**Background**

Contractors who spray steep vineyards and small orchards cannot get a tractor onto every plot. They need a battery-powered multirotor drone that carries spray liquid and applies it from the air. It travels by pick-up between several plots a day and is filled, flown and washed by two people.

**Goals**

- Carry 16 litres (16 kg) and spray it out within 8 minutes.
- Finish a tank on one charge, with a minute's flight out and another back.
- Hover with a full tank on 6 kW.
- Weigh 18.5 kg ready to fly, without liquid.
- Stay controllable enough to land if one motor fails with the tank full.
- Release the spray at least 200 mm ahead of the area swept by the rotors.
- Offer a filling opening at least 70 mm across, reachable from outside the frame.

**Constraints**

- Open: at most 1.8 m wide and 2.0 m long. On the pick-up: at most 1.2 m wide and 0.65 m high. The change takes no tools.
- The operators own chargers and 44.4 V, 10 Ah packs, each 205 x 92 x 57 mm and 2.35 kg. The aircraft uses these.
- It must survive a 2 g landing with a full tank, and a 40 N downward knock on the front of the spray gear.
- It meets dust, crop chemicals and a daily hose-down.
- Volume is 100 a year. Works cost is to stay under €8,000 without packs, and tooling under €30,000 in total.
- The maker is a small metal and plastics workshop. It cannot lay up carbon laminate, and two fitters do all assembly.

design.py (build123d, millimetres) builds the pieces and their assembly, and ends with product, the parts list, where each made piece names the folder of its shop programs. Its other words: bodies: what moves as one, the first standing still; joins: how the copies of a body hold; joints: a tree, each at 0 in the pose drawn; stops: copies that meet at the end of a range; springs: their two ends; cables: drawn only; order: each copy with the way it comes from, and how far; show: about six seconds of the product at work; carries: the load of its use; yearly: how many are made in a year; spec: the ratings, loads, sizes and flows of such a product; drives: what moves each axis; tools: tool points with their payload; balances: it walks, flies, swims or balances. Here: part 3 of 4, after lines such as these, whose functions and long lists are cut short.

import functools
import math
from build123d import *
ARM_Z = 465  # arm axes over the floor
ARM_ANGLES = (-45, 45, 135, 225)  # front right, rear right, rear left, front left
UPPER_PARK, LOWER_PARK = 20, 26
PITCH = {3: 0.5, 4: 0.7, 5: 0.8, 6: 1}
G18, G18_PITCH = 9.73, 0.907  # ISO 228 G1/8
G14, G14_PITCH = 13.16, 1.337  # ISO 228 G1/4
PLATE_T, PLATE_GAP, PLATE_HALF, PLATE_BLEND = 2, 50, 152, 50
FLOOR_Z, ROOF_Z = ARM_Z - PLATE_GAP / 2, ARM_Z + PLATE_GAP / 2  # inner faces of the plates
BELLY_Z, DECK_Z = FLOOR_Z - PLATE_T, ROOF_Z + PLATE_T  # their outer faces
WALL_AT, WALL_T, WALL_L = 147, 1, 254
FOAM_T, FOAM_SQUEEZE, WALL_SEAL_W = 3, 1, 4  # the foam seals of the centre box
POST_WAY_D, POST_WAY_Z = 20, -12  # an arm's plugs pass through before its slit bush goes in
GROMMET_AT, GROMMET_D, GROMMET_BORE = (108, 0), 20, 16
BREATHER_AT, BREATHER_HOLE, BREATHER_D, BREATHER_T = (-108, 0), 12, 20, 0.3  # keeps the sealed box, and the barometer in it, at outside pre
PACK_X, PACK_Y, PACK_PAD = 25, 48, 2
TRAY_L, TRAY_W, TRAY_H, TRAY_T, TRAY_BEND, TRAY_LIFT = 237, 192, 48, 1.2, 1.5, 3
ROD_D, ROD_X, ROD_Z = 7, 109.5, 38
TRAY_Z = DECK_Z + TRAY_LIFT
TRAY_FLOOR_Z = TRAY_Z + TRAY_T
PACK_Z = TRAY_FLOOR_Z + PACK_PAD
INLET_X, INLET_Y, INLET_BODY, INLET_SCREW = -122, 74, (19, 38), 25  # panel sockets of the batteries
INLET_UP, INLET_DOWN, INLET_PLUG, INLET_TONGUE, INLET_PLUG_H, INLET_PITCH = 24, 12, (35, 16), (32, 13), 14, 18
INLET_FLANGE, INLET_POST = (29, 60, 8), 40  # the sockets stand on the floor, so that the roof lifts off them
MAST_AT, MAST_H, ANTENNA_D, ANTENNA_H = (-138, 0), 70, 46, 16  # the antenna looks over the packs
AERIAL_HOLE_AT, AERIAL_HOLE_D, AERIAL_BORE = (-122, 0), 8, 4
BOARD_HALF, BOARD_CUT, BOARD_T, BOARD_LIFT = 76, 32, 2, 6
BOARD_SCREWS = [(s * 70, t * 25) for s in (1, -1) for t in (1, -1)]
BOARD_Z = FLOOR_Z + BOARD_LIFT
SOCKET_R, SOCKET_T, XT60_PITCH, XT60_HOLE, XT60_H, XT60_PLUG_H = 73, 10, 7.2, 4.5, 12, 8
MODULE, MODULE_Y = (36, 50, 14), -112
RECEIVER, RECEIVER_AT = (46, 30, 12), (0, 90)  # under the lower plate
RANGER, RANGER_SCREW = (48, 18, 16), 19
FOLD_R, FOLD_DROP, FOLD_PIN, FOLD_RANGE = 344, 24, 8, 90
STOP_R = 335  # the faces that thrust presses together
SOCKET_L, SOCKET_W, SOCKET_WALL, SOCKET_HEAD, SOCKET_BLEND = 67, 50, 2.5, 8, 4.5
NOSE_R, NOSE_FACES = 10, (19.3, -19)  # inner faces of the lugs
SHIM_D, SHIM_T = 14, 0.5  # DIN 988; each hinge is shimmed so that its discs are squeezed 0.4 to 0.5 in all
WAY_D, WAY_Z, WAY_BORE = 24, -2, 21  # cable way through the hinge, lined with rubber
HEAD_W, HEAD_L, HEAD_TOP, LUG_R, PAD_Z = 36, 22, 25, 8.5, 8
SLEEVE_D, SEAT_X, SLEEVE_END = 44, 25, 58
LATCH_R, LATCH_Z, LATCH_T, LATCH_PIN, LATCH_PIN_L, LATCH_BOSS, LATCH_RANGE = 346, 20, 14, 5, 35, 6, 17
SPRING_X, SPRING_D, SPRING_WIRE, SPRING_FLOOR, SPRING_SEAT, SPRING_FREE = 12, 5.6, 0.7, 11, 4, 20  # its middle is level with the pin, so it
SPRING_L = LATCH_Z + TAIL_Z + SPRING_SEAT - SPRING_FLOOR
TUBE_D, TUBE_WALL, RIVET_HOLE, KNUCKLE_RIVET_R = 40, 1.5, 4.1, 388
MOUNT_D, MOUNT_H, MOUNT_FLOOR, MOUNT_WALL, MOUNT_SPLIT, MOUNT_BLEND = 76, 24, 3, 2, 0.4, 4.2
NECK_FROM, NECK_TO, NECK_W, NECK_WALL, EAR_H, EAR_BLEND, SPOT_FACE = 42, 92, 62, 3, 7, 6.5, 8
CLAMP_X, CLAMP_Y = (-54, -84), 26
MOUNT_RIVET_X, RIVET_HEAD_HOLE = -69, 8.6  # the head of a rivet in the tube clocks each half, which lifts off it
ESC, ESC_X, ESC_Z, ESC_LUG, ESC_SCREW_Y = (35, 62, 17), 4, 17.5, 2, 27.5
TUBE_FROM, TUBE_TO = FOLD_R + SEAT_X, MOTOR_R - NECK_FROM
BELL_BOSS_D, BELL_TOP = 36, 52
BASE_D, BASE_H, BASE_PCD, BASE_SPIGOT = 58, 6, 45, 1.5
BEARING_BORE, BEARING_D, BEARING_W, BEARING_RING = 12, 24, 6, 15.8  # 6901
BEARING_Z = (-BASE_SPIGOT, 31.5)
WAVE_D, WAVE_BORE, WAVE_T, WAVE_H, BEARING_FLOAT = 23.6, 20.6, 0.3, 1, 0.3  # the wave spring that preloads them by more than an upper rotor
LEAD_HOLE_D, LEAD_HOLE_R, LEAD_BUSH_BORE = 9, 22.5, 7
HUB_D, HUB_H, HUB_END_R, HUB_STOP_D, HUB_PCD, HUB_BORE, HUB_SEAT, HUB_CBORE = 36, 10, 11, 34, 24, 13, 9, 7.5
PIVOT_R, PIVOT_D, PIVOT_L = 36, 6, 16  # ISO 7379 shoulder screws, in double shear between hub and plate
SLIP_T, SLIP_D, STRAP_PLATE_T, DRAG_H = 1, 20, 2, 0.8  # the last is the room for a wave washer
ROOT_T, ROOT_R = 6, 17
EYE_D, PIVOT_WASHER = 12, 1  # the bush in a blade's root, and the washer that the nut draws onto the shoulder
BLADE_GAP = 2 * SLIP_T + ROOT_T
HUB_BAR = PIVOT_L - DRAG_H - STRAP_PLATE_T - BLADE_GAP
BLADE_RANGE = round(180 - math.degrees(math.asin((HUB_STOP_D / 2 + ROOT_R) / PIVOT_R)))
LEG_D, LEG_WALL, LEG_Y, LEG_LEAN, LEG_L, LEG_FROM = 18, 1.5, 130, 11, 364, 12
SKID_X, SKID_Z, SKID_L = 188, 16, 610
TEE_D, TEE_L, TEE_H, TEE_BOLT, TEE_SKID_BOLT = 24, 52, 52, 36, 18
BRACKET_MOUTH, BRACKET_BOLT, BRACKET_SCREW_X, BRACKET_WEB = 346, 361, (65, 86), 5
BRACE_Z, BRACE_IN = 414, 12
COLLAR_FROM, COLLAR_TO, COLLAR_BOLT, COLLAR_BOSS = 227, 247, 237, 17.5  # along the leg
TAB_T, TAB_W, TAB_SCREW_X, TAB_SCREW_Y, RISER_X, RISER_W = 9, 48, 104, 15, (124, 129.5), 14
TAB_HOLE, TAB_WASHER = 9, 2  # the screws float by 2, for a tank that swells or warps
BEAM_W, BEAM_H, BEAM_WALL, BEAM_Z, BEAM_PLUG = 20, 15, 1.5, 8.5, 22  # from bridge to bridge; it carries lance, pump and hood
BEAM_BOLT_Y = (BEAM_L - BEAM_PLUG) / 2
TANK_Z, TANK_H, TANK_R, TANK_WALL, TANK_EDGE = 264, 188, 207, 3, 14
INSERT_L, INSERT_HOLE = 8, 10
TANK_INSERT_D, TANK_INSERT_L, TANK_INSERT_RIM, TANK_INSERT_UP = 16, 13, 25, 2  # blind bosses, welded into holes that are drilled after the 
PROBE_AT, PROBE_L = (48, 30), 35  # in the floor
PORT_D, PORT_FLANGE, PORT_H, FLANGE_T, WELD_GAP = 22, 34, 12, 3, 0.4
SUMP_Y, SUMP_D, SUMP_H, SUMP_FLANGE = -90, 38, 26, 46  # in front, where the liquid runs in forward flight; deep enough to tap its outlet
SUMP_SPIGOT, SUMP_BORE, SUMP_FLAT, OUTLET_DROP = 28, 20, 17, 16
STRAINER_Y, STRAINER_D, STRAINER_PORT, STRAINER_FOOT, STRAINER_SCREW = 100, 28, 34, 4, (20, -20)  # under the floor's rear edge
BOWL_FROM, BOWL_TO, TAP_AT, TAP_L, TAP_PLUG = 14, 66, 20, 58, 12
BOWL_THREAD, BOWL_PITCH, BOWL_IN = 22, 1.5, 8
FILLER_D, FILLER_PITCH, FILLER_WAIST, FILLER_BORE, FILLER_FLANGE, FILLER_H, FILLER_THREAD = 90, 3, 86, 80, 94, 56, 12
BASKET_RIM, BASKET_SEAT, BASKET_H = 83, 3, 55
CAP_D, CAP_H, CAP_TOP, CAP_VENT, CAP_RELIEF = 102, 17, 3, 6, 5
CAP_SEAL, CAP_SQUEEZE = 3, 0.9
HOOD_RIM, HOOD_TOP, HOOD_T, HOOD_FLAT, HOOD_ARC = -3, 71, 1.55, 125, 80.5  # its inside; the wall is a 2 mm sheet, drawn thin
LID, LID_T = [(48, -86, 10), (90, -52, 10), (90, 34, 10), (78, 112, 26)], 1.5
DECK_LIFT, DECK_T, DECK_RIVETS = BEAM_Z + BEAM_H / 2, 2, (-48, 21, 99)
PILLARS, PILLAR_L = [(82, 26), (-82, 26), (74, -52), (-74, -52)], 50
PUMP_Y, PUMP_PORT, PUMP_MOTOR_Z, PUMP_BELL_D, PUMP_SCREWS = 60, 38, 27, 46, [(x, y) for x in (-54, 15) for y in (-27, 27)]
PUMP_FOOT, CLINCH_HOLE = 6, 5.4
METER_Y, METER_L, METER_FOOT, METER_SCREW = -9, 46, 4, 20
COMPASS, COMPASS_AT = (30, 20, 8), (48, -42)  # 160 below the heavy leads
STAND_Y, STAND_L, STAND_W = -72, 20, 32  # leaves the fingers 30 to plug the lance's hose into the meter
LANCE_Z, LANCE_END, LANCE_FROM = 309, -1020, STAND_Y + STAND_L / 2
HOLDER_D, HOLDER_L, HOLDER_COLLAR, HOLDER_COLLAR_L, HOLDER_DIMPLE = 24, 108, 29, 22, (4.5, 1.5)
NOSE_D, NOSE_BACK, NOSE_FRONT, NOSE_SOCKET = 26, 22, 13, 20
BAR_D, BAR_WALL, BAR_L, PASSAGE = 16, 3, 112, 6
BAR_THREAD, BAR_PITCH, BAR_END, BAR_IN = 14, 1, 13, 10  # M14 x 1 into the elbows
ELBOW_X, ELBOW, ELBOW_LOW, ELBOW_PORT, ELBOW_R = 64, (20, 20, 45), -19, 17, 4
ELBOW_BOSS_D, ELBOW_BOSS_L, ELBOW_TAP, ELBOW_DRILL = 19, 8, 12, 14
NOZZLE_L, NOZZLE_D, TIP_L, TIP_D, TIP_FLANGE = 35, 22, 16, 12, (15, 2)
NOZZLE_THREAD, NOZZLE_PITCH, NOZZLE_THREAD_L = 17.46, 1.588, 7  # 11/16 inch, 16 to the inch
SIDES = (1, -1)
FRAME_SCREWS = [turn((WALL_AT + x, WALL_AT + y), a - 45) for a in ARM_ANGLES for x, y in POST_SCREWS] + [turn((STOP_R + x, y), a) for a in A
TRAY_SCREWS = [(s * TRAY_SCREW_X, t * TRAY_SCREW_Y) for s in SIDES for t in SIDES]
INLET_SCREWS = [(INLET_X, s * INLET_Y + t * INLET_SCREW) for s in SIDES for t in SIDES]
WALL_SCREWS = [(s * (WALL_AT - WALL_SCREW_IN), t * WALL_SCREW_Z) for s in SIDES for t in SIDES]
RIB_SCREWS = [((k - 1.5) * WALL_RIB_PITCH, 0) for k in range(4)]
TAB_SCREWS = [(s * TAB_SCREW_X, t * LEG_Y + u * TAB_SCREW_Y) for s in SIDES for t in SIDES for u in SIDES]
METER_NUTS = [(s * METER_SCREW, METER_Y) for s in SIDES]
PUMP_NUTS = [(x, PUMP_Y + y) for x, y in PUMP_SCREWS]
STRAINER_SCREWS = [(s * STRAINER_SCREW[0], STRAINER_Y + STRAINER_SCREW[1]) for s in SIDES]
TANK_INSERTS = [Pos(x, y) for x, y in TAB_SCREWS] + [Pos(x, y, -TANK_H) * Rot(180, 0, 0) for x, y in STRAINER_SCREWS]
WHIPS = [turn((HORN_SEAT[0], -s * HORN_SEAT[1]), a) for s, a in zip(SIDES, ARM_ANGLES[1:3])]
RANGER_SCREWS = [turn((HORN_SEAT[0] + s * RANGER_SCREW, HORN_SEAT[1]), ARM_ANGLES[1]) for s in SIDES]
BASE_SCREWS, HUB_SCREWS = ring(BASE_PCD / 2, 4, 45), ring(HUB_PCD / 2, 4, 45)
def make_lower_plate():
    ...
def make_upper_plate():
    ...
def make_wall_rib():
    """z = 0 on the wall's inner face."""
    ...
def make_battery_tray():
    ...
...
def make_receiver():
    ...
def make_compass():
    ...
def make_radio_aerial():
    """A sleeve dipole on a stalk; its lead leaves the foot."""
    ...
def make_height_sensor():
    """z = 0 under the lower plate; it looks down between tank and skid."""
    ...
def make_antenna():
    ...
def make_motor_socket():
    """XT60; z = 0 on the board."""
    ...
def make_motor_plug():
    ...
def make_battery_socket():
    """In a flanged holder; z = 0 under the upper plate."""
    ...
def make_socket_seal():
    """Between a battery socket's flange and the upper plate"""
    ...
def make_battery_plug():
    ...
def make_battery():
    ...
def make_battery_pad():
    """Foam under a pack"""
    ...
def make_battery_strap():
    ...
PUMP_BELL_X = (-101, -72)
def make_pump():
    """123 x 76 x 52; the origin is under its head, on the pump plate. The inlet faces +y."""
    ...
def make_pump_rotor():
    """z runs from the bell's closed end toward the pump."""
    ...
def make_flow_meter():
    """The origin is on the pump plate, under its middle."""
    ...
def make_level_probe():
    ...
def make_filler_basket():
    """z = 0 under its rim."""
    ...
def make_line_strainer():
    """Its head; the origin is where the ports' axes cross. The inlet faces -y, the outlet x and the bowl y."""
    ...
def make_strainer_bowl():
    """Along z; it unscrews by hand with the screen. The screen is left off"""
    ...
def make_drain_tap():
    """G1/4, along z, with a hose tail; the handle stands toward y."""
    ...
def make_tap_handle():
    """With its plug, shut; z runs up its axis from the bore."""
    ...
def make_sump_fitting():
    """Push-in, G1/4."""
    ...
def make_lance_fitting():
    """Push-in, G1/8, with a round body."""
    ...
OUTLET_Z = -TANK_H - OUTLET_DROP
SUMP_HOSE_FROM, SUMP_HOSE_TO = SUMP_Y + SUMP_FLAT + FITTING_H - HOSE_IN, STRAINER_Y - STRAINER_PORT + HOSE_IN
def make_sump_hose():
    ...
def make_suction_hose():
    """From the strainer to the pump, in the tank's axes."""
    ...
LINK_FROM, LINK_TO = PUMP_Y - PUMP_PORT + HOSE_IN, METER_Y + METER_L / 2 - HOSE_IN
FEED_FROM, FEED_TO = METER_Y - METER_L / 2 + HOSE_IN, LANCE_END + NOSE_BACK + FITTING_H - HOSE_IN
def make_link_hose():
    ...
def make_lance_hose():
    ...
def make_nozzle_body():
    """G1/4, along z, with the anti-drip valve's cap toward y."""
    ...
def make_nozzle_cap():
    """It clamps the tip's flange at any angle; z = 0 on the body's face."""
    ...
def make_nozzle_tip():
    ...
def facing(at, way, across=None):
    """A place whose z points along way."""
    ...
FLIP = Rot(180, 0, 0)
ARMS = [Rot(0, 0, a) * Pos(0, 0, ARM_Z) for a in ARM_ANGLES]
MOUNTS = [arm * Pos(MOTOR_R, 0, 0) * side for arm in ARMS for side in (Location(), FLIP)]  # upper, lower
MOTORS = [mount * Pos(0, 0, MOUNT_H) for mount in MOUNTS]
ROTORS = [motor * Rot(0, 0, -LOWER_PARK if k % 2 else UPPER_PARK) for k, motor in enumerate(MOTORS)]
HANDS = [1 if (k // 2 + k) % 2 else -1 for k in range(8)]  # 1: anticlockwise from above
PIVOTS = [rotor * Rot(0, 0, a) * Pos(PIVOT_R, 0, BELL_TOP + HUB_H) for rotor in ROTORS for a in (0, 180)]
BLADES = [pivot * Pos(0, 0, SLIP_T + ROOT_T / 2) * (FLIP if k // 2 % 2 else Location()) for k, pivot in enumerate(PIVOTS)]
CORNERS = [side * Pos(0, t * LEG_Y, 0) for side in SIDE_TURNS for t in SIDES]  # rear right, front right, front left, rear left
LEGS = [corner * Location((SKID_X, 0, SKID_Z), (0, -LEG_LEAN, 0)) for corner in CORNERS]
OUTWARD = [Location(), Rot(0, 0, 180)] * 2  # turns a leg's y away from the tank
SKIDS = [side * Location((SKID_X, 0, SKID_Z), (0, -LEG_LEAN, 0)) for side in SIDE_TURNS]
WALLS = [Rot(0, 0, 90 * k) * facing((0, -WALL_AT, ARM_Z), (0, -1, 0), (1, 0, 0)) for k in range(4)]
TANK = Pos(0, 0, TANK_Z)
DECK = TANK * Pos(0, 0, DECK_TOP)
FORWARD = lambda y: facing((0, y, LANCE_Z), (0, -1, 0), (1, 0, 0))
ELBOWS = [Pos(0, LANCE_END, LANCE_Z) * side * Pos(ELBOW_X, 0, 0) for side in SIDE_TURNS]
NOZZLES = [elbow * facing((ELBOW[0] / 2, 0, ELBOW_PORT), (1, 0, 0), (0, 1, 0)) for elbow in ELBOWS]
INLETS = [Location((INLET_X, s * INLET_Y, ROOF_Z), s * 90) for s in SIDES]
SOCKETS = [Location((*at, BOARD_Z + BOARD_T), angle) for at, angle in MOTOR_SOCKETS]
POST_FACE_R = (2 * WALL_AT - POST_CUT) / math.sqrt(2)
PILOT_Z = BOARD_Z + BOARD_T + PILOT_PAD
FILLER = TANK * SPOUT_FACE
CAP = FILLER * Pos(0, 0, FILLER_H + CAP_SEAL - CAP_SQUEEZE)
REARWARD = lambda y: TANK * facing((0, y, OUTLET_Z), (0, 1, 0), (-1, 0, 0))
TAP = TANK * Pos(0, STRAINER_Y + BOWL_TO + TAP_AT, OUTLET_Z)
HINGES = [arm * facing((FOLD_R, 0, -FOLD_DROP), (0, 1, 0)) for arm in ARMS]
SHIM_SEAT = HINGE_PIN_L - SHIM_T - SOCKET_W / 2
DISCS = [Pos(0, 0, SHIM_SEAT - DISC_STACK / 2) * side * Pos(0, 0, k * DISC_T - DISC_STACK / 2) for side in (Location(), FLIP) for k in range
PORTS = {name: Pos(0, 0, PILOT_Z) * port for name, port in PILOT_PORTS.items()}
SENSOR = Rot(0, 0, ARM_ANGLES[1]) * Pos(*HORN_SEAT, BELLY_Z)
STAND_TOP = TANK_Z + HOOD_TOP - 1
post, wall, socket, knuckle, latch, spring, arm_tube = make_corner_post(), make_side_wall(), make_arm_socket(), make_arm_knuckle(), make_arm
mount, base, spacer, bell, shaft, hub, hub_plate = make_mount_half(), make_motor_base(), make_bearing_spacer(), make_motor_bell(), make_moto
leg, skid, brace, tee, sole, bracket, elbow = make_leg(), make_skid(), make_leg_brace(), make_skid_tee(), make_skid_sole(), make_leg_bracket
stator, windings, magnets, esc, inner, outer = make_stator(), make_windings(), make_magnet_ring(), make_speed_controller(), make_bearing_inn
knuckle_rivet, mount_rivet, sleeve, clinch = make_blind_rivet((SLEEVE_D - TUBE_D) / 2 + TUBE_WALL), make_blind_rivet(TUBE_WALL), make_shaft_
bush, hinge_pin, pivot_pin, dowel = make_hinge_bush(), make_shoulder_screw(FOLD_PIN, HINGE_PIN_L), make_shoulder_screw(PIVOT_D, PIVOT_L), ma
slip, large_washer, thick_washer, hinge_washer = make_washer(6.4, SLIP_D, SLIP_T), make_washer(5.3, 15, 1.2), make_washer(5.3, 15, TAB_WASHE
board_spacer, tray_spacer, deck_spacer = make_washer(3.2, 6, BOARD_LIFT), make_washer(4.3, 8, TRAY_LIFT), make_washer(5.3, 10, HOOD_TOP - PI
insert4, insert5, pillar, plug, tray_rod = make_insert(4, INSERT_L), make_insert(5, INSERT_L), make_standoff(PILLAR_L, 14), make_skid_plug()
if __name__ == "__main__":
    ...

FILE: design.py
    xt60, xt60_plug, inlet, inlet_plug, pack, strap = make_motor_socket(), make_motor_plug(), make_battery_socket(), make_battery_plug(), make_battery(), make_battery_strap()
    post_bush, lead_bush = make_post_bush(), make_cable_bush(LEAD_HOLE_D, LEAD_BUSH_BORE, MOUNT_FLOOR + BASE_H + 1)
    socket_liner, knuckle_liner = make_cable_bush(WAY_D, WAY_BORE, SOCKET_HEAD + 1), make_cable_bush(WAY_D, WAY_BORE, SEAT_X + LUG_R)
    thrust, disc, shim, wave, tank_insert = make_hinge_sleeve(), make_disc_spring(), make_washer(FOLD_PIN + 0.1, SHIM_D, SHIM_T), make_washer(WAVE_BORE, WAVE_D, WAVE_H), make_tank_insert()
    eye, drag_washer, pivot_washer = make_washer(PIVOT_D + 0.04, EYE_D, ROOT_T), make_washer(6.4, 12, 0.5), make_washer(5.3, 10, PIVOT_WASHER)
    pack_pad, wall_seal, socket_seal, inlet_post, signal_plug, whip = make_battery_pad(), make_wall_seal(), make_socket_seal(), make_standoff(INLET_POST, 6, 3), make_signal_plug(), make_radio_aerial()
    wall_rib, nozzle, nozzle_cap, tip, elbow_plug = make_wall_rib(), make_nozzle_body(), make_nozzle_cap(), make_nozzle_tip(), make_screw_plug(G18, 6, 16)
    button, cap, nut = make_button_screw, make_cap_screw, make_lock_nut
    assembly = Compound(children=[
        Pos(0, 0, BELLY_Z) * make_lower_plate(),  # Lower plate-1
        Pos(0, 0, ROOF_Z) * make_upper_plate(),  # Upper plate-1
        *[Rot(0, 0, a - 45) * Pos(WALL_AT, WALL_AT, ARM_Z) * post for a in ARM_ANGLES],  # Corner post
        *[arm * facing((POST_FACE_R, 0, POST_WAY_Z), (1, 0, 0), (0, 1, 0)) * post_bush for arm in ARMS],  # Post bush
        *[place * wall for place in WALLS],  # Side wall
        *[place * Pos(0, s * (PLATE_GAP - FOAM_T) / 2, -FOAM_SQUEEZE) * wall_seal for s in SIDES for place in WALLS],  # Wall seal
        *[place * Pos(x, y, WALL_T) * button(3, 6) for place in WALLS for x, y in WALL_SCREWS],  # Wall screw
        *[place * wall_rib for place in WALLS],  # Wall rib
        *[place * Pos(x, y, WALL_T) * button(3, 6) for place in WALLS for x, y in RIB_SCREWS],  # Rib screw
        *[Pos(x, y, BELLY_Z) * FLIP * button(4, 10) for x, y in FRAME_SCREWS],  # Lower plate screw
        *[Pos(x, y, DECK_Z) * button(4, 10) for x, y in FRAME_SCREWS],  # Upper plate screw
        Pos(*GROMMET_AT, FLOOR_Z) * make_frame_grommet(),  # Frame grommet-1
        Pos(*BREATHER_AT, FLOOR_Z) * make_box_breather(),  # Box breather-1
        *[Pos(x, y, FLOOR_Z) * board_spacer for x, y in BOARD_SCREWS],  # Board spacer
        Pos(0, 0, BOARD_Z) * make_power_board(),  # Power board-1
        *[Pos(x, y, BOARD_Z + BOARD_T) * button(3, 16) for x, y in BOARD_SCREWS],  # Board screw
        *[Pos(x, y, BELLY_Z) * FLIP * nut(3) for x, y in BOARD_SCREWS],  # Board nut
        *[place * xt60 for place in SOCKETS],  # Motor socket
        *[place * Pos(0, 0, XT60_H) * xt60_plug for place in SOCKETS],  # Motor plug
        Pos(0, 0, BOARD_Z + BOARD_T) * make_controller_pad(),  # Controller pad-1
        Pos(0, 0, PILOT_Z) * make_flight_controller(),  # Flight controller-1
        *[place * signal_plug for place in PORTS.values()],  # Signal plug
        Location((0, MODULE_Y, FLOOR_Z), -90) * make_power_module(),  # Power module-1
        Pos(*RECEIVER_AT, BELLY_Z) * FLIP * make_receiver(),  # Receiver-1
        *[Pos(x, y, BELLY_Z) * FLIP * whip for x, y in WHIPS],  # Radio aerial
        *[Pos(x, y, FLOOR_Z) * button(4, 8) for x, y in WHIPS],  # Aerial screw
        SENSOR * make_height_sensor(),  # Height sensor-1
        *[Pos(x, y, FLOOR_Z) * button(3, 6) for x, y in RANGER_SCREWS],  # Sensor screw
        *[place * inlet for place in INLETS],  # Battery socket
        *[place * Pos(0, 0, FOAM_SQUEEZE - FOAM_T) * socket_seal for place in INLETS],  # Socket seal
        *[Pos(x, y, FLOOR_Z + INLET_POST) * FLIP * inlet_post for x, y in INLET_SCREWS],  # Socket post
        *[Pos(x, y, BELLY_Z) * FLIP * button(3, 8) for x, y in INLET_SCREWS],  # Socket screw
        *[place * Pos(0, 0, PLATE_T + INLET_UP) * inlet_plug for place in INLETS],  # Battery plug
        Pos(*MAST_AT, DECK_Z + MAST_H) * FLIP * make_standoff(MAST_H, 7),  # Antenna mast-1
        Pos(*MAST_AT, ROOF_Z) * FLIP * button(5, 10),  # Mast screw-1
        Pos(*MAST_AT, DECK_Z + MAST_H) * make_antenna(),  # Satellite antenna-1
        Pos(*AERIAL_HOLE_AT, DECK_Z) * make_grommet(AERIAL_HOLE_D, AERIAL_BORE, PLATE_T),  # Antenna grommet-1
        *[Pos(PACK_X + x, y, DECK_Z) * tray_spacer for x, y in TRAY_SCREWS],  # Tray spacer
        Pos(PACK_X, 0, TRAY_Z) * make_battery_tray(),  # Battery tray-1
        *[Pos(PACK_X + x, y, TRAY_FLOOR_Z) * button(4, 16) for x, y in TRAY_SCREWS],  # Tray screw
        *[Pos(PACK_X + x, y, ROOF_Z) * FLIP * nut(4) for x, y in TRAY_SCREWS],  # Tray nut
        *[facing((PACK_X + s * ROD_X, -TRAY_W / 2, TRAY_Z + ROD_Z), (0, 1, 0)) * tray_rod for s in SIDES],  # Tray rod
        *[facing((PACK_X + s * ROD_X, t * (TRAY_W / 2 + TRAY_T), TRAY_Z + ROD_Z), (0, t, 0)) * button(4, 8) for t in SIDES for s in SIDES],  # Rod screw
        *[Pos(PACK_X, s * PACK_Y, TRAY_FLOOR_Z) * pack_pad for s in SIDES],  # Battery pad
        *[Pos(PACK_X, s * PACK_Y, PACK_Z) * pack for s in SIDES],  # Battery
        *[Pos(PACK_X, s * PACK_Y, PACK_Z) * strap for s in SIDES],  # Battery strap
        *[arm * Pos(STOP_R, 0, 0) * socket for arm in ARMS],  # Arm socket
        *[arm * Pos(FOLD_R, 0, 0) * knuckle for arm in ARMS],  # Arm knuckle
        *[arm * facing((FOLD_R, s * HEAD_W / 2, -FOLD_DROP), (0, s, 0)) * bush for arm in ARMS for s in SIDES],  # Hinge bush
        *[place * Pos(0, 0, -NOSE_FACES[1]) * thrust for place in HINGES],  # Hinge sleeve
        *[place * seat * disc for place in HINGES for seat in DISCS],  # Hinge disc
        *[place * Pos(0, 0, SHIM_SEAT) * shim for place in HINGES],  # Hinge shim
        *[arm * facing((FOLD_R, -SOCKET_W / 2, -FOLD_DROP), (0, 1, 0)) * hinge_pin for arm in ARMS],  # Hinge pin
        *[arm * facing((FOLD_R, -SOCKET_W / 2, -FOLD_DROP), (0, -1, 0)) * hinge_washer for arm in ARMS],  # Hinge washer
        *[arm * facing((FOLD_R, -SOCKET_W / 2 - 1.6, -FOLD_DROP), (0, -1, 0)) * nut(6) for arm in ARMS],  # Hinge nut
        *[arm * facing((STOP_R - SOCKET_HEAD - 1, 0, WAY_Z), (-1, 0, 0)) * socket_liner for arm in ARMS],  # Socket liner
        *[arm * facing((TUBE_FROM, 0, WAY_Z), (1, 0, 0)) * knuckle_liner for arm in ARMS],  # Knuckle liner
        *[arm * Pos(LATCH_R, 0, LATCH_Z) * latch for arm in ARMS],  # Arm latch
        *[arm * facing((LATCH_R, -LATCH_PIN_L / 2, LATCH_Z), (0, 1, 0)) * dowel for arm in ARMS],  # Latch pin
        *[arm * Pos(LATCH_R + SPRING_X, 0, SPRING_FLOOR) * spring for arm in ARMS],  # Latch spring
        *[arm * facing((TUBE_FROM, 0, 0), (1, 0, 0), (0, 0, 1)) * arm_tube for arm in ARMS],  # Arm tube
        *[arm * facing((KNUCKLE_RIVET_R, 0, s * SLEEVE_D / 2), (0, 0, s)) * knuckle_rivet for arm in ARMS for s in SIDES],  # Knuckle rivet
        *[place * mount for place in MOUNTS],  # Mount half
        *[place * Pos(x, CLAMP_Y, EAR_H) * cap(4, 14) for place in MOUNTS for x in CLAMP_X],  # Clamp screw
        *[place * Pos(MOUNT_RIVET_X, 0, TUBE_D / 2) * mount_rivet for place in MOUNTS],  # Mount rivet
        *[place * Pos(ESC_X, 0, ESC_Z) * esc for place in MOUNTS],  # Speed controller
        *[place * Pos(ESC_X, s * ESC_SCREW_Y, ESC_Z - ESC_LUG) * FLIP * button(3, 8) for place in MOUNTS for s in SIDES],  # Controller screw
        *[place * base for place in MOTORS],  # Motor base
        *[place * Pos(x, y, -MOUNT_FLOOR) * FLIP * button(4, 10) for place in MOTORS for x, y in BASE_SCREWS],  # Base screw
        *[place * Pos(-LEAD_HOLE_R, 0, -MOUNT_FLOOR) * FLIP * lead_bush for place in MOTORS],  # Lead bush
        *[place * stator for place in MOTORS],  # Stator core
        *[place * windings for place in MOTORS],  # Stator windings
        *[place * Pos(0, 0, z) * outer for place in MOTORS for z in BEARING_Z],  # Bearing outer ring
        *[place * Pos(0, 0, z) * inner for place in MOTORS for z in BEARING_Z],  # Bearing inner ring
        *[place * Pos(0, 0, BEARING_Z[0] + BEARING_W) * wave for place in MOTORS],  # Preload washer
        *[place * Pos(0, 0, BEARING_Z[1] - SPACER_L) * spacer for place in MOTORS],  # Bearing spacer
        *[place * Pos(0, 0, BEARING_Z[0] + BEARING_W) * sleeve for place in ROTORS],  # Shaft sleeve
        *[place * magnets for place in ROTORS],  # Magnet ring
        *[place * bell for place in ROTORS],  # Motor bell
        *[place * shaft for place in ROTORS],  # Motor shaft
        *[place * Pos(0, 0, BEARING_Z[0]) * FLIP * large_washer for place in ROTORS],  # Shaft washer
        *[place * Pos(0, 0, BEARING_Z[0] - 1.2) * FLIP * button(5, 10) for place in ROTORS],  # Shaft screw
        *[place * Pos(0, 0, BELL_TOP) * hub for place in ROTORS],  # Blade hub
        *[place * Pos(x, y, BELL_TOP + HUB_SEAT) * cap(4, 16) for place in ROTORS for x, y in HUB_SCREWS],  # Hub screw
        *[place * Pos(0, 0, z) * slip for place in PIVOTS for z in (0, SLIP_T + ROOT_T)],  # Slip washer
        *[place * make_blade_ccw() for k, place in enumerate(BLADES) if HANDS[k // 2] > 0],  # Blade CCW

        *[place * make_blade_cw() for k, place in enumerate(BLADES) if HANDS[k // 2] < 0],  # Blade CW
        *[place * Pos(0, 0, SLIP_T) * eye for place in PIVOTS],  # Blade bush
        *[place * Pos(0, 0, BELL_TOP + HUB_H + BLADE_GAP) * hub_plate for place in ROTORS],  # Hub plate
        *[place * Pos(0, 0, BLADE_GAP + STRAP_PLATE_T) * drag_washer for place in PIVOTS],  # Drag washer
        *[place * Pos(0, 0, -HUB_BAR) * pivot_pin for place in PIVOTS],  # Blade pivot
        *[place * Pos(0, 0, -HUB_BAR) * FLIP * pivot_washer for place in PIVOTS],  # Pivot washer
        *[place * Pos(0, 0, -HUB_BAR - PIVOT_WASHER) * FLIP * nut(5) for place in PIVOTS],  # Pivot nut
        *[corner * Pos(0, 0, BELLY_Z) * bracket for corner in CORNERS],  # Leg bracket
        *[corner * Pos(x, 0, BELLY_Z) * insert5 for corner in CORNERS for x in BRACKET_SCREW_X],  # Bracket insert
        *[corner * Pos(x, 0, FLOOR_Z) * button(5, 10) for corner in CORNERS for x in BRACKET_SCREW_X],  # Bracket screw
        *[facing((-BRACE_L / 2, t * LEG_Y, BRACE_Z), (1, 0, 0)) * brace for t in SIDES],  # Leg brace
        *[place * Pos(0, 0, LEG_FROM) * leg for place in LEGS],  # Leg
        *[place * out * facing((0, TEE_D / 2, z), (0, 1, 0)) * button(4, 30) for place, out in zip(LEGS, OUTWARD) for z in (BRACKET_BOLT, TEE_BOLT)],  # Leg bolt
        *[place * out * facing((0, -TEE_D / 2, z), (0, -1, 0)) * nut(4) for place, out in zip(LEGS, OUTWARD) for z in (BRACKET_BOLT, TEE_BOLT)],  # Leg nut
        *[place * out * tee for place, out in zip(LEGS, OUTWARD)],  # Skid tee
        *[corner * Pos(SKID_X, 0, SKID_Z) * sole for corner in CORNERS],  # Skid sole
        *[place * facing((0, -SKID_L / 2, 0), (0, 1, 0), (1, 0, 0)) * skid for place in SKIDS],  # Skid
        *[place * facing((TEE_D / 2, t * (LEG_Y - TEE_SKID_BOLT), 0), (1, 0, 0)) * button(4, 30) for place in SKIDS for t in SIDES],  # Skid bolt
        *[place * facing((-TEE_D / 2, t * (LEG_Y - TEE_SKID_BOLT), 0), (-1, 0, 0)) * nut(4) for place in SKIDS for t in SIDES],  # Skid nut
        *[place * facing((0, t * SKID_L / 2, 0), (0, t, 0)) * plug for place in SKIDS for t in SIDES],  # Skid plug
        TANK * make_tank(),  # Tank-1
        *[TANK * place * tank_insert for place in TANK_INSERTS],  # Tank insert
        TANK * Location((0, LEG_Y, 0), 180) * make_tank_clamp(),  # Tank clamp-1
        TANK * Pos(0, -LEG_Y) * make_tank_yoke(),  # Tank yoke-1
        *[TANK * Pos(x, y, TAB_T) * thick_washer for x, y in TAB_SCREWS],  # Tank washer
        *[TANK * Pos(x, y, TAB_T + TAB_WASHER) * button(5, 16) for x, y in TAB_SCREWS],  # Tank screw
        *[place * out * facing((0, -COLLAR_BOSS, COLLAR_BOLT), (0, -1, 0)) * insert4 for place, out in zip(LEGS, OUTWARD)],  # Clamp insert
        *[place * out * facing((0, TEE_D / 2, COLLAR_BOLT), (0, 1, 0)) * button(4, 30) for place, out in zip(LEGS, OUTWARD)],  # Collar bolt
        TANK * Pos(0, 0, BEAM_Z) * make_deck_beam(),  # Deck beam-1
        *[TANK * facing((BEAM_W / 2, s * BEAM_BOLT_Y, BEAM_Z), (1, 0, 0)) * button(4, 30) for s in SIDES],  # Beam bolt
        TANK * facing((STAND_W / 2, STAND_Y, BEAM_Z), (1, 0, 0)) * button(4, 40),  # Stand bolt-1
        *[TANK * facing((-wide / 2, y, BEAM_Z), (-1, 0, 0)) * nut(4) for wide, y in ((BEAM_W, BEAM_BOLT_Y), (BEAM_W, -BEAM_BOLT_Y), (STAND_W, STAND_Y))],  # Beam nut
        TANK * Pos(*PROBE_AT, -TANK_H) * FLIP * make_tank_port(),  # Tank port-1
        TANK * Pos(*PROBE_AT, -TANK_H - PORT_H) * FLIP * make_level_probe(),  # Level probe-1
        TANK * Pos(0, SUMP_Y, -TANK_H) * FLIP * make_tank_sump(),  # Tank sump-1
        REARWARD(SUMP_Y + SUMP_FLAT) * make_sump_fitting(),  # Sump fitting-1
        REARWARD(SUMP_HOSE_FROM) * make_sump_hose(),  # Sump hose-1
        TANK * Pos(0, STRAINER_Y, OUTLET_Z) * make_line_strainer(),  # Line strainer-1
        REARWARD(STRAINER_Y) * make_strainer_bowl(),  # Strainer bowl-1
        *[TANK * Pos(x, y, -TANK_H - TANK_INSERT_UP - STRAINER_FOOT) * FLIP * button(5, 12) for x, y in STRAINER_SCREWS],  # Strainer screw
        REARWARD(STRAINER_Y + BOWL_TO) * make_drain_tap(),  # Drain tap-1
        TAP * make_tap_handle(),  # Tap handle-1
        FILLER * make_filler_neck(),  # Filler neck-1
        FILLER * Pos(0, 0, FILLER_H - BASKET_SEAT) * make_filler_basket(),  # Filler basket-1
        CAP * Pos(0, 0, -CAP_SEAL) * make_cap_seal(),  # Cap seal-1
        CAP * make_filler_cap(),  # Filler cap-1
        CAP * make_cap_vent(),  # Cap vent-1
        TANK * Pos(0, 0, DECK_LIFT) * make_pump_plate(),  # Pump plate-1
        *[DECK * Pos(0, y) * make_blind_rivet(DECK_T + BEAM_WALL, 0) for y in DECK_RIVETS],  # Deck rivet
        *[DECK * Pos(x, y) * deck_spacer for x, y in PILLARS],  # Deck spacer
        *[TANK * Pos(x, y, HOOD_TOP - PILLAR_L) * pillar for x, y in PILLARS],  # Hood pillar
        *[DECK * Pos(x, y, -DECK_T) * FLIP * nut(5) for x, y in PILLARS],  # Pillar nut
        *[DECK * Pos(x, y, METER_FOOT) * button(4, 8) for x, y in METER_NUTS],  # Deck screw
        *[DECK * Pos(x, y, -DECK_T) * FLIP * clinch for x, y in PUMP_NUTS + METER_NUTS],  # Clinch nut
        *[DECK * Pos(x, y, PUMP_FOOT) * button(4, 10) for x, y in PUMP_NUTS],  # Foot screw
        DECK * Pos(*COMPASS_AT) * make_compass(),  # Compass-1
        DECK * Pos(0, PUMP_Y) * make_pump(),  # Pump-1
        DECK * facing((PUMP_BELL_X[0], PUMP_Y, PUMP_MOTOR_Z), (1, 0, 0)) * make_pump_rotor(),  # Pump rotor-1
        DECK * Pos(0, METER_Y) * make_flow_meter(),  # Flow meter-1
        TANK * make_suction_hose(),  # Suction hose-1
        FORWARD(LINK_FROM) * make_link_hose(),  # Link hose-1
        Pos(0, STAND_Y, LANCE_Z) * make_lance_stand(),  # Lance stand-1
        Pos(0, STAND_Y, STAND_TOP) * insert4,  # Stand insert-1
        Pos(0, STAND_Y, LANCE_Z + HOLDER_D / 2 - HOLDER_DIMPLE[1] + 12) * make_set_screw(4, 12),  # Lance screw-1
        TANK * make_tank_hood(),  # Tank hood-1
        TANK * Pos(0, 0, HOOD_TOP + HOOD_T) * make_hood_lid(),  # Hood lid-1
        *[TANK * Pos(x, y, HOOD_TOP + HOOD_T + LID_T) * button(5, 10) for x, y in PILLARS],  # Hood screw
        TANK * Pos(*GROMMET_AT, HOOD_TOP + HOOD_T) * make_grommet(GROMMET_D, GROMMET_BORE, HOOD_T),  # Hood grommet-1
        FORWARD(LANCE_FROM) * make_lance_holder(),  # Lance holder-1
        FORWARD(LANCE_FROM) * make_lance_tube(),  # Lance tube-1
        FORWARD(FEED_FROM) * make_lance_hose(),  # Lance hose-1
        FORWARD(LANCE_END + NOSE_BACK) * FLIP * make_lance_fitting(),  # Lance fitting-1
        FORWARD(LANCE_END) * make_lance_head(),  # Lance head-1
        *[facing((s * NOSE_D / 2, LANCE_END + NOSE_BACK + NOSE_SOCKET / 2, LANCE_Z), (s, 0, 0)) * button(4, 5) for s in SIDES],  # Head screw
        facing((-BAR_L / 2, LANCE_END, LANCE_Z), (1, 0, 0), (0, 0, -1)) * make_nozzle_bar(),  # Nozzle bar-1
        *[place * elbow for place in ELBOWS],  # Nozzle elbow
        *[place * Pos(0, 0, ELBOW_LOW) * FLIP * elbow_plug for place in ELBOWS],  # Elbow plug
        *[place * nozzle for place in NOZZLES],  # Nozzle body
        *[place * Pos(0, 0, NOZZLE_L) * tip for place in NOZZLES],  # Nozzle tip
        *[place * Pos(0, 0, NOZZLE_L) * nozzle_cap for place in NOZZLES],  # Nozzle cap
    ])


def n(name, index, count=1):
    """The copies of a piece that belong to the index-th arm, motor or leg."""
    return [f"{name}-{index * count + k + 1}" for k in range(count)]


def every(name, count):
    return n(name, 0, count)


def spot(place, *point):
    return [round(v, 3) for v in (place * Pos(*point)).position]


def way(place, *direction):
    return [round(v, 6) for v in ((place * Pos(*direction)).position - place.position).normalized()]


def put(copies, side, travel=40):
    return {"put": copies, "from": list(side), "travel": travel}


def group(name, *steps):
    return {"group": name, "steps": list(steps)}


def first(copies):
    return {"put": copies}


def thread(male, d, start, end, pitch=None):
    return {"male": male, "d": d, "pitch": pitch or PITCH[d], "from": list(start), "to": list(end)}


def made(material, finish, **more):
    return {"material": material, "finish": finish, **more}


def bought(name, material, finish, grams, **more):
    return {"bought": name, "material": material, "finish": finish, "grams": grams, **more}


def standoff(d, length, stud, grams):
    return bought(f"hexagon standoff M{d} x {length}, male and female, aluminium", "aluminium", BLACK, grams,
                  threads=[thread(True, d, (0, 0, 0), (0, 0, -stud)), thread(False, d, (0, 0, length), (0, 0, length - 10))])


def standard(name):
    return {"bought": name, "material": "stainless steel A2", "finish": "stainless steel"}


ALU, SHEET, BLACK, NYLON, WHITE = "aluminium 6061-T6", "aluminium 5052-H32", "black anodised", "#1c1c1e plastic", "#f2f2ee plastic"
ABOVE, BELOW, AHEAD, BEHIND, RIGHT, LEFT = (0, 0, 1), (0, 0, -1), (0, -1, 0), (0, 1, 0), (1, 0, 0), (-1, 0, 0)
OUTRUNNER = "frameless brushless outrunner motor 9010, 130 KV, 44 V, 65 A"
PUMP = "brushless motor with diaphragm pump head, 44 V 60 W, 5 l/min, 3.5 bar, IP67, with driver, valves and a bypass that opens at 4.5 bar"
STRAINER = "line strainer, 50 mesh, push-in 12 mm, with a screw-off bowl, its seal and a G1/4 flushing port"
DRAIN = "quarter-turn plug valve G1/4 with a 10 mm hose tail, plastic, with seals"

made_pieces = {
    "Lower plate": made("aluminium 7075-T6", "#303032 anodised"), "Upper plate": made("aluminium 7075-T6", "#303032 anodised"),
    "Corner post": made(ALU, BLACK), "Side wall": made(SHEET, BLACK), "Wall rib": made(ALU, BLACK),
    "Battery tray": made(SHEET, BLACK), "Tray rod": made(ALU, BLACK), "Power board": made("FR4", "black"),
    "Arm socket": made(ALU, BLACK), "Arm knuckle": made(ALU, BLACK), "Arm latch": made("aluminium 7075-T6", BLACK), "Latch spring": made("stainless steel 304", "stainless steel"),
    "Hinge sleeve": made("stainless steel 303", "stainless steel"), "Socket seal": made("foam", "dark grey foam"), "Deck beam": made(ALU, BLACK), "Tank sump": made("HDPE", WHITE),
    "Arm tube": made(ALU, "#303032 anodised"), "Mount half": made(ALU, BLACK), "Motor base": made(ALU, BLACK), "Bearing spacer": made(ALU, "aluminium"), "Motor bell": made(ALU, BLACK),
    "Shaft sleeve": made(ALU, "aluminium"), "Motor shaft": made("stainless steel 303", "stainless steel"), "Blade hub": made("aluminium 7075-T6", BLACK), "Hub plate": made("aluminium 7075-T6", BLACK),
    "Blade CCW": made("PA6-GF30", "#505052 plastic"), "Blade CW": made("PA6-GF30", "#505052 plastic"),
    "Leg bracket": made("PA12", NYLON), "Leg brace": made(ALU, BLACK), "Leg": made("aluminium 7075-T6", "#303032 anodised"), "Skid tee": made("PA12", NYLON), "Skid": made(ALU, "#303032 anodised"),
    "Tank": made("HDPE", WHITE), "Tank clamp": made("PA12", NYLON), "Tank yoke": made("PA12", NYLON), "Tank port": made("HDPE", WHITE),
    "Filler neck": made("HDPE", WHITE, threads=[thread(True, FILLER_D, (0, 0, FILLER_H), (0, 0, FILLER_H - FILLER_THREAD), FILLER_PITCH)]),
    "Filler cap": made("PP", NYLON, threads=[thread(False, FILLER_D, (0, 0, CAP_TOP - CAP_H), (0, 0, -CAP_RELIEF), FILLER_PITCH)]),
    "Cap seal": made("foam", "dark grey foam"), "Pump plate": made(SHEET, BLACK), "Tank hood": made("ASA", WHITE), "Hood lid": made("ASA", WHITE), "Lance stand": made("PA12", NYLON),
    "Lance holder": made(ALU, BLACK), "Lance tube": made(ALU, "#303032 anodised"), "Lance head": made(ALU, BLACK),
    "Nozzle bar": made(ALU, BLACK, threads=[thread(True, BAR_THREAD, (0, 0, z), (0, 0, z + s * (BAR_IN + 1)), BAR_PITCH) for z, s in ((0, 1), (BAR_L, -1))]),
    "Nozzle elbow": made(ALU, BLACK, threads=[thread(False, BAR_THREAD, *[(deep - ELBOW[0] / 2 - ELBOW_BOSS_L, 0, 0) for deep in (0, ELBOW_TAP)], BAR_PITCH)]),
}
bought_pieces = {
    **{name: standard("ISO7380 M3x6") for name in ("Wall screw", "Rib screw", "Sensor screw")},
    **{name: standard("ISO7380 M3x8") for name in ("Socket screw", "Controller screw")},
    **{name: standard("ISO7380 M4x8") for name in ("Rod screw", "Deck screw", "Aerial screw")},
    **{name: standard("ISO7380 M4x10") for name in ("Lower plate screw", "Upper plate screw", "Base screw", "Foot screw")},
    **{name: standard("ISO7380 M4x30") for name in ("Leg bolt", "Skid bolt", "Collar bolt", "Beam bolt")},
    **{name: standard("ISO7380 M5x10") for name in ("Mast screw", "Shaft screw", "Bracket screw", "Hood screw")},
    **{name: standard("ISO10511 M4") for name in ("Tray nut", "Leg nut", "Skid nut", "Beam nut")},
    "Stand bolt": standard("ISO7380 M4x40"), "Head screw": standard("ISO7380 M4x5"), "Pillar nut": standard("ISO10511 M5"), "Pivot washer": standard("ISO7089 M5"), "Drag washer": standard("DIN137 M6"),
    "Board screw": standard("ISO7380 M3x16"), "Board nut": standard("ISO10511 M3"), "Tray screw": standard("ISO7380 M4x16"), "Tank screw": standard("ISO7380 M5x16"),
    "Clamp screw": standard("ISO4762 M4x14"), "Hub screw": standard("ISO4762 M4x16"), "Lance screw": standard("ISO4026 M4x12"), "Latch pin": standard(f"ISO2338 {LATCH_PIN}x{LATCH_PIN_L}"),
    "Hinge washer": standard("ISO7089 M6"), "Hinge nut": standard("ISO10511 M6"), "Pivot nut": standard("ISO10511 M5"), "Strainer screw": standard("ISO7380 M5x12"), "Clinch nut": {"bought": "CLINCH M4"},
    "Bracket insert": {"bought": "INSERT M5x8"}, "Clamp insert": {"bought": "INSERT M4x8"}, "Stand insert": {"bought": "INSERT M4x8"},
    "Bearing outer ring": {"bought": "BEARING 6901"}, "Bearing inner ring": {"bought": "BEARING 6901"},
    "Hinge pin": bought("shoulder screw 8 x 60, M6, ISO 7379, stainless", "stainless steel A2", "stainless steel", 31, threads=[thread(True, 6, (0, 0, -2.4), (0, 0, -11))]),
    "Blade pivot": bought("shoulder screw 6 x 16, M5, ISO 7379, stainless", "stainless steel A2", "stainless steel", 7.3, threads=[thread(True, 5, (0, 0, -2.4), (0, 0, -9.5))]),
    "Hinge bush": bought("flanged plain bush 8 x 10 x 7.5, flange 15, plastic", "filled pa6 with solid lubricant", "dark grey plastic", 0.45),
    "Hinge disc": bought("disc spring DIN 2093 A, 16 x 8.2 x 0.9, 1010 N", "stainless spring steel 301", "stainless steel", 1.05),
    "Hinge shim": bought("shim ring 8 x 14 x 0.5, stainless, DIN 988", "stainless spring steel 301", "stainless steel", 0.4),
    "Preload washer": bought(f"wave spring washer for bearing 6901, {WAVE_D} x {WAVE_BORE} x {WAVE_T}, two nested turns of four waves, 120 N", "stainless spring steel 301", "stainless steel", 0.5),
    "Blade bush": bought("sintered bronze bush 6 x 12 x 6", "sintered bronze", "bronze", 3.4),
    "Tank insert": bought("blind spin-weld boss for plastic tanks, with a moulded-in M5 thread, for a 16 mm hole", "HDPE", WHITE, 6,
                          threads=[thread(False, 5, (0, 0, TANK_INSERT_UP), (0, 0, TANK_INSERT_UP - INSERT_HOLE))]),
    **{name: bought("blind rivet 4 x 8, dome, aluminium, grip 3 to 5", "aluminium AlMg3.5", "aluminium", 0.7, set=True) for name in ("Knuckle rivet", "Deck rivet")},
    "Mount rivet": bought("blind rivet 4 x 6, dome, aluminium, grip 1 to 3", "aluminium AlMg3.5", "aluminium", 0.6, set=True),
    "Slip washer": bought("PTFE washer 6.4 x 20 x 1", "PTFE", "dark grey plastic", 0.6),
    "Shaft washer": bought("large washer ISO 7093 M5 x 15", "stainless steel A2", "stainless steel", 1.5),
    "Tank washer": bought("thick washer DIN 7349 M5, 15 x 2", "stainless steel A2", "stainless steel", 2.4),
    "Board spacer": bought("aluminium round spacer M3 x 6, plain, outside 6", "aluminium", "aluminium", 0.3), "Tray spacer": bought("aluminium round spacer M4 x 3, plain, outside 8", "aluminium", "aluminium", 0.3),
    "Deck spacer": bought("aluminium round spacer M5 x 3, plain, outside 10", "aluminium", "aluminium", 0.45),
    "Socket post": standoff(3, INLET_POST, 6, 2.8), "Hood pillar": standoff(5, PILLAR_L, 14, 7.7), "Antenna mast": standoff(5, MAST_H, 7, 10),
    "Frame grommet": bought("slit rubber grommet for a 20 mm hole, 2 mm panel, for 8 leads of 3", "rubber", "black rubber", 2, flexible=True),
    "Box breather": bought("self-adhesive breather vent dia. 20 for a 12 mm hole, water- and oil-repellent mesh, 260 rayl, IP54", "PET", "black plastic", 0.1),
    "Hood grommet": bought("rubber grommet for a 20 mm hole, 20 x 16, 1.5 mm panel", "rubber", "black rubber", 2, flexible=True),
    "Antenna grommet": bought("rubber grommet for an 8 mm hole, 8 x 4, 2 mm panel", "rubber", "black rubber", 0.5, flexible=True),
    "Wall seal": bought("self-adhesive closed-cell EPDM foam strip 4 x 3", "foam", "dark grey foam", 0.5),
    "Socket liner": bought("rubber grommet with one collar for a 24 mm hole, 9 long", "rubber", "black rubber", 1.5),
    "Knuckle liner": bought("rubber grommet with one collar for a 24 mm hole, cut to 33.5 long", "rubber", "black rubber", 4.8),
    "Skid sole": bought("self-adhesive rubber pad 48 x 27 x 4", "rubber", "black rubber", 6),
    "Post bush": bought("slit rubber grommet with one collar for a 20 mm hole, for 4 leads of 4.5 and 2 of 2.5", "rubber", "black rubber", 3),
    "Lead bush": bought("rubber grommet with one collar for a 9 mm hole, 10 long", "rubber", "black rubber", 0.4),
    "Cap vent": bought("rubber duckbill for a 6 mm hole in a 3 mm wall, opens inward at 10 mbar", "rubber EPDM", "black rubber", 0.3, flexible=True),
    "Skid plug": bought("ribbed rubber end plug for tube dia. 18 x 1", "rubber", "black rubber", 1.6),
    "Stator core": bought(OUTRUNNER, "laminated silicon steel on an aluminium spider", "steel", 150), "Stator windings": bought(OUTRUNNER, "copper, varnished", "#c89a30 copper", 85),
    "Magnet ring": bought(OUTRUNNER, "steel ring with neodymium magnets", "black paint", 135),
    "Speed controller": bought("brushless speed controller 12S 60 A, 80 A peak, 62 x 35 x 17, with current limit and telemetry, potted, on an aluminium plate", "potted board on aluminium", "black plastic", 68),
    "Signal plug": bought("locking signal connector plug, 1.25 mm pitch, keyed", "nylon with gilt brass contacts", "white plastic", 0.2),
    "Flight controller": bought("flight controller 5 V 2 W with gyroscopes, accelerometers and barometer", "aluminium case", "dark grey anodised", 85),
    "Controller pad": bought("self-adhesive damping foam pad 62 x 44 x 3", "foam", "dark grey foam", 2),
    "Power module": bought("power module 12S to 5 V 3 A, cased", "aluminium case", BLACK, 40), "Receiver": bought("radio receiver 2.4 GHz, 5 V, IP65, for two outside aerials", "ABS case", "black plastic", 16),
    "Radio aerial": bought("dipole antenna 2.4 GHz, IP67, M4 foot, with coaxial lead", "TPU over brass", "black plastic", 6, threads=[thread(False, 4, (0, 0, 0), (0, 0, 8))]),
    "Satellite antenna": bought("GNSS antenna and receiver, 5 V", "ASA case", "black plastic", 35, threads=[thread(False, 5, (0, 0, 0), (0, 0, 8))]),
    "Compass": bought("compass sensor 5 V, potted", "ABS case", "black plastic", 6),
    "Height sensor": bought("laser height sensor 5 V, 12 m, IP65", "ABS case", "black plastic", 12, threads=[thread(False, 3, (s * RANGER_SCREW, 0, 0), (s * RANGER_SCREW, 0, -6)) for s in SIDES]),
    "Motor socket": bought("XT60 connector socket, 60 A, for boards", "nylon with gilt brass contacts", "#e6c41e plastic", 3.5),
    "Motor plug": bought("XT60 connector plug, 60 A", "nylon with gilt brass contacts", "#e6c41e plastic", 3.5),
    "Battery socket": bought("connector socket with two 7 mm poles in a flanged holder, potted, 140 A, 280 A peak", "nylon with gilt brass contacts", "black plastic", 38,
                             threads=[thread(False, 3, (s * INLET_SCREW, 0, INLET_POST - PLATE_GAP), (s * INLET_SCREW, 0, FOAM_SQUEEZE - FOAM_T)) for s in SIDES]),
    "Battery plug": bought("anti-spark connector plug with two 7 mm poles, 140 A, 280 A peak", "nylon with gilt brass contacts", "#d8d020 plastic", 20),
    "Battery": bought("lithium polymer battery pack 12S 44.4 V 10 Ah 25 C, with fuse, protection board and thermistor", "lithium polymer cells", "#343436 plastic", 2350),
    "Battery pad": bought("self-adhesive foam pad 195 x 82 x 2", "foam", "dark grey foam", 4),
    "Battery strap": bought("hook and loop battery strap 25 x 580", "nylon webbing", "black fabric", 12, flexible=True),
    "Pump": bought(PUMP, "PA6-GF30 and aluminium, FKM diaphragm", "black plastic", 318),
    "Pump rotor": bought(PUMP, "aluminium and steel", BLACK, 70),
    "Flow meter": bought("turbine flow meter 0.3 to 6 l/min, 5 V, push-in 8 mm", "acetal", "white plastic", 32),
    "Level probe": bought("capacitive level probe G1/4 x 35, 5 V, with seal", "PP", "black plastic", 10, threads=[thread(True, G14, (0, 0, 0), (0, 0, -8), G14_PITCH)]),
    "Filler basket": bought("basket strainer for an 80 mm filler, 18 mesh", "PP with stainless mesh", "white plastic", 14),
    "Line strainer": bought(STRAINER, "PP", "black plastic", 22, threads=[thread(False, BOWL_THREAD, (0, BOWL_FROM, 0), (0, BOWL_FROM - BOWL_IN - 1, 0), BOWL_PITCH)]),
    "Strainer bowl": bought(STRAINER, "PP with stainless mesh", "black plastic", 18,
                            threads=[thread(True, BOWL_THREAD, (0, 0, BOWL_FROM), (0, 0, BOWL_FROM - BOWL_IN), BOWL_PITCH), thread(False, G14, (0, 0, BOWL_TO), (0, 0, BOWL_TO - 9), G14_PITCH)]),
    "Sump fitting": bought("push-in fitting G1/4, 12 mm tube, plastic, with seal", "PP and stainless steel", "white plastic", 8, threads=[thread(True, G14, (0, 0, 0), (0, 0, -7), G14_PITCH)]),
    "Lance fitting": bought("push-in fitting G1/8, 8 mm tube, round body, 10 bar, with seal", "stainless steel 316", "stainless steel", 14, threads=[thread(True, G18, (0, 0, 0), (0, 0, -6), G18_PITCH)]),
    "Drain tap": bought(DRAIN, "PP", "black plastic", 9, threads=[thread(True, G14, (0, 0, 0), (0, 0, -8), G14_PITCH)]), "Tap handle": bought(DRAIN, "PP", "black plastic", 4),
    "Sump hose": bought("soft polyurethane hose 12 x 8, short", "TPU", "clear", 9, flexible=True),
    "Elbow plug": bought("screw plug G1/8 with seal, plastic", "PP", "black plastic", 1, threads=[thread(True, G18, (0, 0, 0), (0, 0, -6), G18_PITCH)]),
    "Suction hose": bought("soft polyurethane hose 12 x 8, bend radius 25", "TPU", "clear", 36, flexible=True), "Link hose": bought("polyurethane hose 8 x 5.5, short", "polyurethane", "clear", 1, flexible=True),
    "Lance hose": bought("polyurethane hose 8 x 5.5", "polyurethane", "clear", 29, flexible=True),
    "Nozzle body": bought("nozzle body G1/4 with anti-drip diaphragm valve, opens at 0.7 bar, with seal", "PA6-GF30", "black plastic", 15,
                          threads=[thread(True, G14, (0, 0, 0), (0, 0, -7), G14_PITCH), thread(True, NOZZLE_THREAD, (0, 0, NOZZLE_L), (0, 0, NOZZLE_L - NOZZLE_THREAD_L - 1), NOZZLE_PITCH)]),
    "Nozzle cap": bought("nozzle cap nut 11/16 inch", "PA6-GF30", "black plastic", 3, threads=[thread(False, NOZZLE_THREAD, (0, 0, -NOZZLE_THREAD_L), (0, 0, 0.6), NOZZLE_PITCH)]),
    "Nozzle tip": bought("off-centre flat fan nozzle tip with gasket, ceramic orifice, 1.2 l/min at 3 bar", "acetal and ceramic", "#18b428 plastic", 3),
}

ARM_NAMES = ["front right", "rear right", "rear left", "front left"]
ROTOR_NAMES = [f"{arm} {level} rotor" for arm in ARM_NAMES for level in ("upper", "lower")]
BLADE_NAMES = [f"{rotor[:-6]} blade {j}" for rotor in ROTOR_NAMES for j in (1, 2)]
BLADE_COPIES = [f"Blade {'CCW' if HANDS[j // 2] > 0 else 'CW'}-{2 * HANDS[:j // 2].count(HANDS[j // 2]) + j % 2 + 1}" for j in range(16)]
ON_ARM = {"Arm knuckle": 1, "Hinge bush": 2, "Latch pin": 1, "Latch spring": 1, "Arm tube": 1, "Knuckle rivet": 2, "Mount half": 2, "Clamp screw": 4, "Mount rivet": 2, "Speed controller": 2,
          "Controller screw": 4, "Motor base": 2, "Base screw": 8, "Lead bush": 2, "Stator core": 2, "Stator windings": 2, "Bearing outer ring": 4, "Bearing spacer": 2, "Preload washer": 2, "Knuckle liner": 1}
ON_ROTOR = {"Motor bell": 1, "Magnet ring": 1, "Motor shaft": 1, "Bearing inner ring": 2, "Shaft sleeve": 1, "Shaft washer": 1, "Shaft screw": 1, "Blade hub": 1, "Hub screw": 4, "Slip washer": 4, "Hub plate": 1,
            "Blade pivot": 2, "Drag washer": 2, "Pivot washer": 2, "Pivot nut": 2}

bodies = {"frame": ["Lower plate-1"], "pump shaft": ["Pump rotor-1"], "filler cap": ["Filler cap-1", "Cap seal-1", "Cap vent-1"], "tap handle": ["Tap handle-1"]}
joints = [{"name": "pump", "type": "hinge", "on": "frame", "moves": "pump shaft", "at": spot(DECK, PUMP_BELL_X[0], PUMP_Y, PUMP_MOTOR_Z), "axis": [1, 0, 0]},
          {"name": "filler cap", "type": "screw", "on": "frame", "moves": "filler cap", "at": spot(CAP, 0, 0, 0), "axis": way(CAP, 0, 0, 1), "pitch": FILLER_PITCH, "range": [0, 1440], "comes_out": True},
          {"name": "drain tap", "type": "hinge", "on": "frame", "moves": "tap handle", "at": spot(TAP, 0, 0, 0), "axis": [0, 0, 1], "range": [0, 90], "holds_by": ["Drain tap-1", "Tap handle-1"]}]
drives = [{"joint": "pump", "by": ["Pump-1", "Pump rotor-1"], "rated": 0.2, "peak": 0.4, "speed": 18000}]
stops, springs = [], []
PARKED = {name: -HANDS[k] * (LOWER_PARK if k % 2 else UPPER_PARK) for k, name in enumerate(ROTOR_NAMES)}  # rotors in line with their arms
FOLDED = {name: -90 if j % 2 else 90 for j, name in enumerate(BLADE_NAMES)}  # blades side by side
for i, (name, arm) in enumerate(zip(ARM_NAMES, ARMS)):
    bodies[f"{name} arm"] = [copy for piece, count in ON_ARM.items() for copy in n(piece, i, count)]
    bodies[f"{name} latch"] = n("Arm latch", i)
    joints += [{"name": f"{name} fold", "type": "hinge", "on": "frame", "moves": f"{name} arm", "at": spot(arm, FOLD_R, 0, -FOLD_DROP), "axis": way(arm, 0, 1, 0), "range": [0, FOLD_RANGE],
                "after": {f"{name} latch": LATCH_RANGE, **{joint: value for joint, value in (PARKED | FOLDED).items() if joint.startswith(name)}}, "holds_by": n("Arm latch", i) + n("Arm socket", i)},
               {"name": f"{name} latch", "type": "hinge", "on": f"{name} arm", "moves": f"{name} latch", "at": spot(arm, LATCH_R, 0, LATCH_Z), "axis": way(arm, 0, 1, 0), "range": [0, LATCH_RANGE]}]
    stops += [{"joint": f"{name} fold", "at": 0, "between": n("Arm knuckle", i) + n("Arm socket", i)}, {"joint": f"{name} fold", "at": FOLD_RANGE, "between": n("Arm knuckle", i) + ["Lower plate-1"]},
              {"joint": f"{name} latch", "at": 0, "between": n("Arm latch", i) + n("Arm knuckle", i)}, {"joint": f"{name} latch", "at": LATCH_RANGE, "between": n("Arm latch", i) + n("Arm knuckle", i)}]
    springs += [{"copy": n("Latch spring", i)[0], "from": [f"{name} arm", spot(arm, LATCH_R + SPRING_X, 0, SPRING_FLOOR)], "to": [f"{name} latch", spot(arm, LATCH_R + SPRING_X, 0, SPRING_FLOOR + SPRING_L)]}]
for k, name in enumerate(ROTOR_NAMES):
    bodies[name] = [copy for piece, count in ON_ROTOR.items() for copy in n(piece, k, count)]
    joints += [{"name": name, "type": "hinge", "on": f"{ARM_NAMES[k // 2]} arm", "moves": name, "at": spot(MOTORS[k], 0, 0, 0), "axis": [0, 0, HANDS[k]]}]
    drives += [{"joint": name, "by": n("Stator core", k) + n("Magnet ring", k), "rated": 2.1, "peak": 4.5, "speed": 27600}]  # 1.7 N m in hover with a full tank, 2.9 at 4600 rpm
for j, name in enumerate(BLADE_NAMES):
    bodies[name] = [BLADE_COPIES[j], *n("Blade bush", j)]
    joints += [{"name": name, "type": "hinge", "on": ROTOR_NAMES[j // 2], "moves": name, "at": spot(BLADES[j], 0, 0, 0), "axis": way(PIVOTS[j], 0, 0, 1), "range": [-BLADE_RANGE, BLADE_RANGE],
                "holds_by": [n("Slip washer", j, 2)[1], BLADE_COPIES[j]]}]
    stops += [{"joint": name, "at": s * BLADE_RANGE, "between": [BLADE_COPIES[j], *n("Blade hub", j // 2)]} for s in SIDES]


def joined(how, these, those):
    """Joins each of these to its own one of those."""
    return [[copy, those[k * len(those) // len(these)], how] for k, copy in enumerate(these)]


joins = [
    *joined("press", every("Hinge bush", 8), every("Arm knuckle", 4)),  # sold oversize for an H7 bore, and drawn as fitted
    *joined("press", every("Latch pin", 4), every("Arm knuckle", 4)), *joined("glue", every("Arm tube", 4), every("Arm knuckle", 4)), *joined("clamp", every("Mount half", 8), every("Arm tube", 4)),
    *joined("glue", every("Bearing outer ring", 16)[1::2], every("Motor base", 8)),  # retaining compound on the ring under the lip; the other one slides on its wave washer
    *joined("press", every("Bearing inner ring", 16), every("Motor shaft", 8)),  # light push fits, held both ways by shoulders
    *joined("press", every("Blade bush", 16), BLADE_COPIES), *joined("press", every("Socket liner", 4), every("Arm socket", 4)), *joined("press", every("Knuckle liner", 4), every("Arm knuckle", 4)),
    *joined("glue", every("Stator core", 8), every("Motor base", 8)), *joined("glue", every("Magnet ring", 8), every("Motor bell", 8)), *joined("press", every("Motor shaft", 8), every("Motor bell", 8)),
    *joined("glue", every("Shaft screw", 8), every("Motor shaft", 8)),  # thread locker, as on every screw in metal that has no lock nut
    *joined("press", every("Post bush", 4), every("Corner post", 4)), *joined("press", every("Lead bush", 8), every("Motor base", 8)), *joined("press", every("Skid plug", 4), every("Skid", 2)),
    *joined("solder", every("Motor socket", 8), ["Power board-1"]),
    *joined("press", every("Motor plug", 8), every("Motor socket", 8)), *joined("press", every("Battery plug", 2), every("Battery socket", 2)),  # their sprung contacts hold them; they pull out by hand
    *joined("press", every("Signal plug", len(PORTS)), ["Flight controller-1"]),  # likewise, with a catch
    *joined("glue", every("Battery pad", 2), ["Battery tray-1"]), *joined("glue", ["Power board-1", "Flight controller-1"], ["Controller pad-1"]),  # self-adhesive
    *joined("glue", every("Wall seal", 8), ["Upper plate-1", "Lower plate-1"]), *joined("glue", every("Skid sole", 4), every("Skid tee", 4)),  # self-adhesive
    *joined("glue", ["Box breather-1"], ["Lower plate-1"]),  # self-adhesive
    *joined("glue", ["Power module-1", "Receiver-1"], ["Lower plate-1"]), *joined("glue", ["Compass-1"], ["Pump plate-1"]),  # double-sided tape
    *joined("tie", every("Battery strap", 2), every("Battery", 2)), *joined("tie", every("Battery strap", 2), ["Battery tray-1"]),  # closed by hook and loop
    *joined("press", every("Bracket insert", 8), every("Leg bracket", 4)), *joined("press", ["Stand insert-1"], ["Lance stand-1"]),
    *joined("press", every("Clamp insert", 4), ["Tank clamp-1", "Tank yoke-1", "Tank yoke-1", "Tank clamp-1"]),  # all these inserts are knurled and melted in
    *joined("press", every("Clinch nut", 6), ["Pump plate-1"]), *joined("press", ["Cap vent-1"], ["Filler cap-1"]), *joined("rests", ["Filler basket-1"], ["Filler neck-1"]),
    *joined("glue", ["Leg bracket-1", "Leg bracket-4"], ["Leg brace-1"]), *joined("glue", ["Leg bracket-2", "Leg bracket-3"], ["Leg brace-2"]),
    *joined("weld", ["Tank port-1", "Tank sump-1", "Filler neck-1", *every("Tank insert", len(TANK_INSERTS))], ["Tank-1"]),  # spin welds
    *joined("press", ["Sump fitting-1", "Line strainer-1"], ["Sump hose-1"]),
    *joined("press", ["Pump-1", "Line strainer-1"], ["Suction hose-1"]), *joined("press", ["Pump-1", "Flow meter-1"], ["Link hose-1"]),
    *joined("press", ["Flow meter-1", "Lance fitting-1"], ["Lance hose-1"]),  # each push-in port grips its hose by a toothed collet and seals by an O-ring
    *joined("glue", ["Lance holder-1"], ["Lance tube-1"]), *joined("glue", ["Lance head-1"], ["Nozzle bar-1"]),
    *joined("glue", every("Nozzle elbow", 2), ["Nozzle bar-1"]),  # pipe sealant in their threads
]


def lead(d, finish, *points):
    return {"d": d, "finish": finish, "through": list(points)}

def via(point, direction, place=Location(), body="frame"):
    return [body, spot(place, *point), way(place, *direction)]
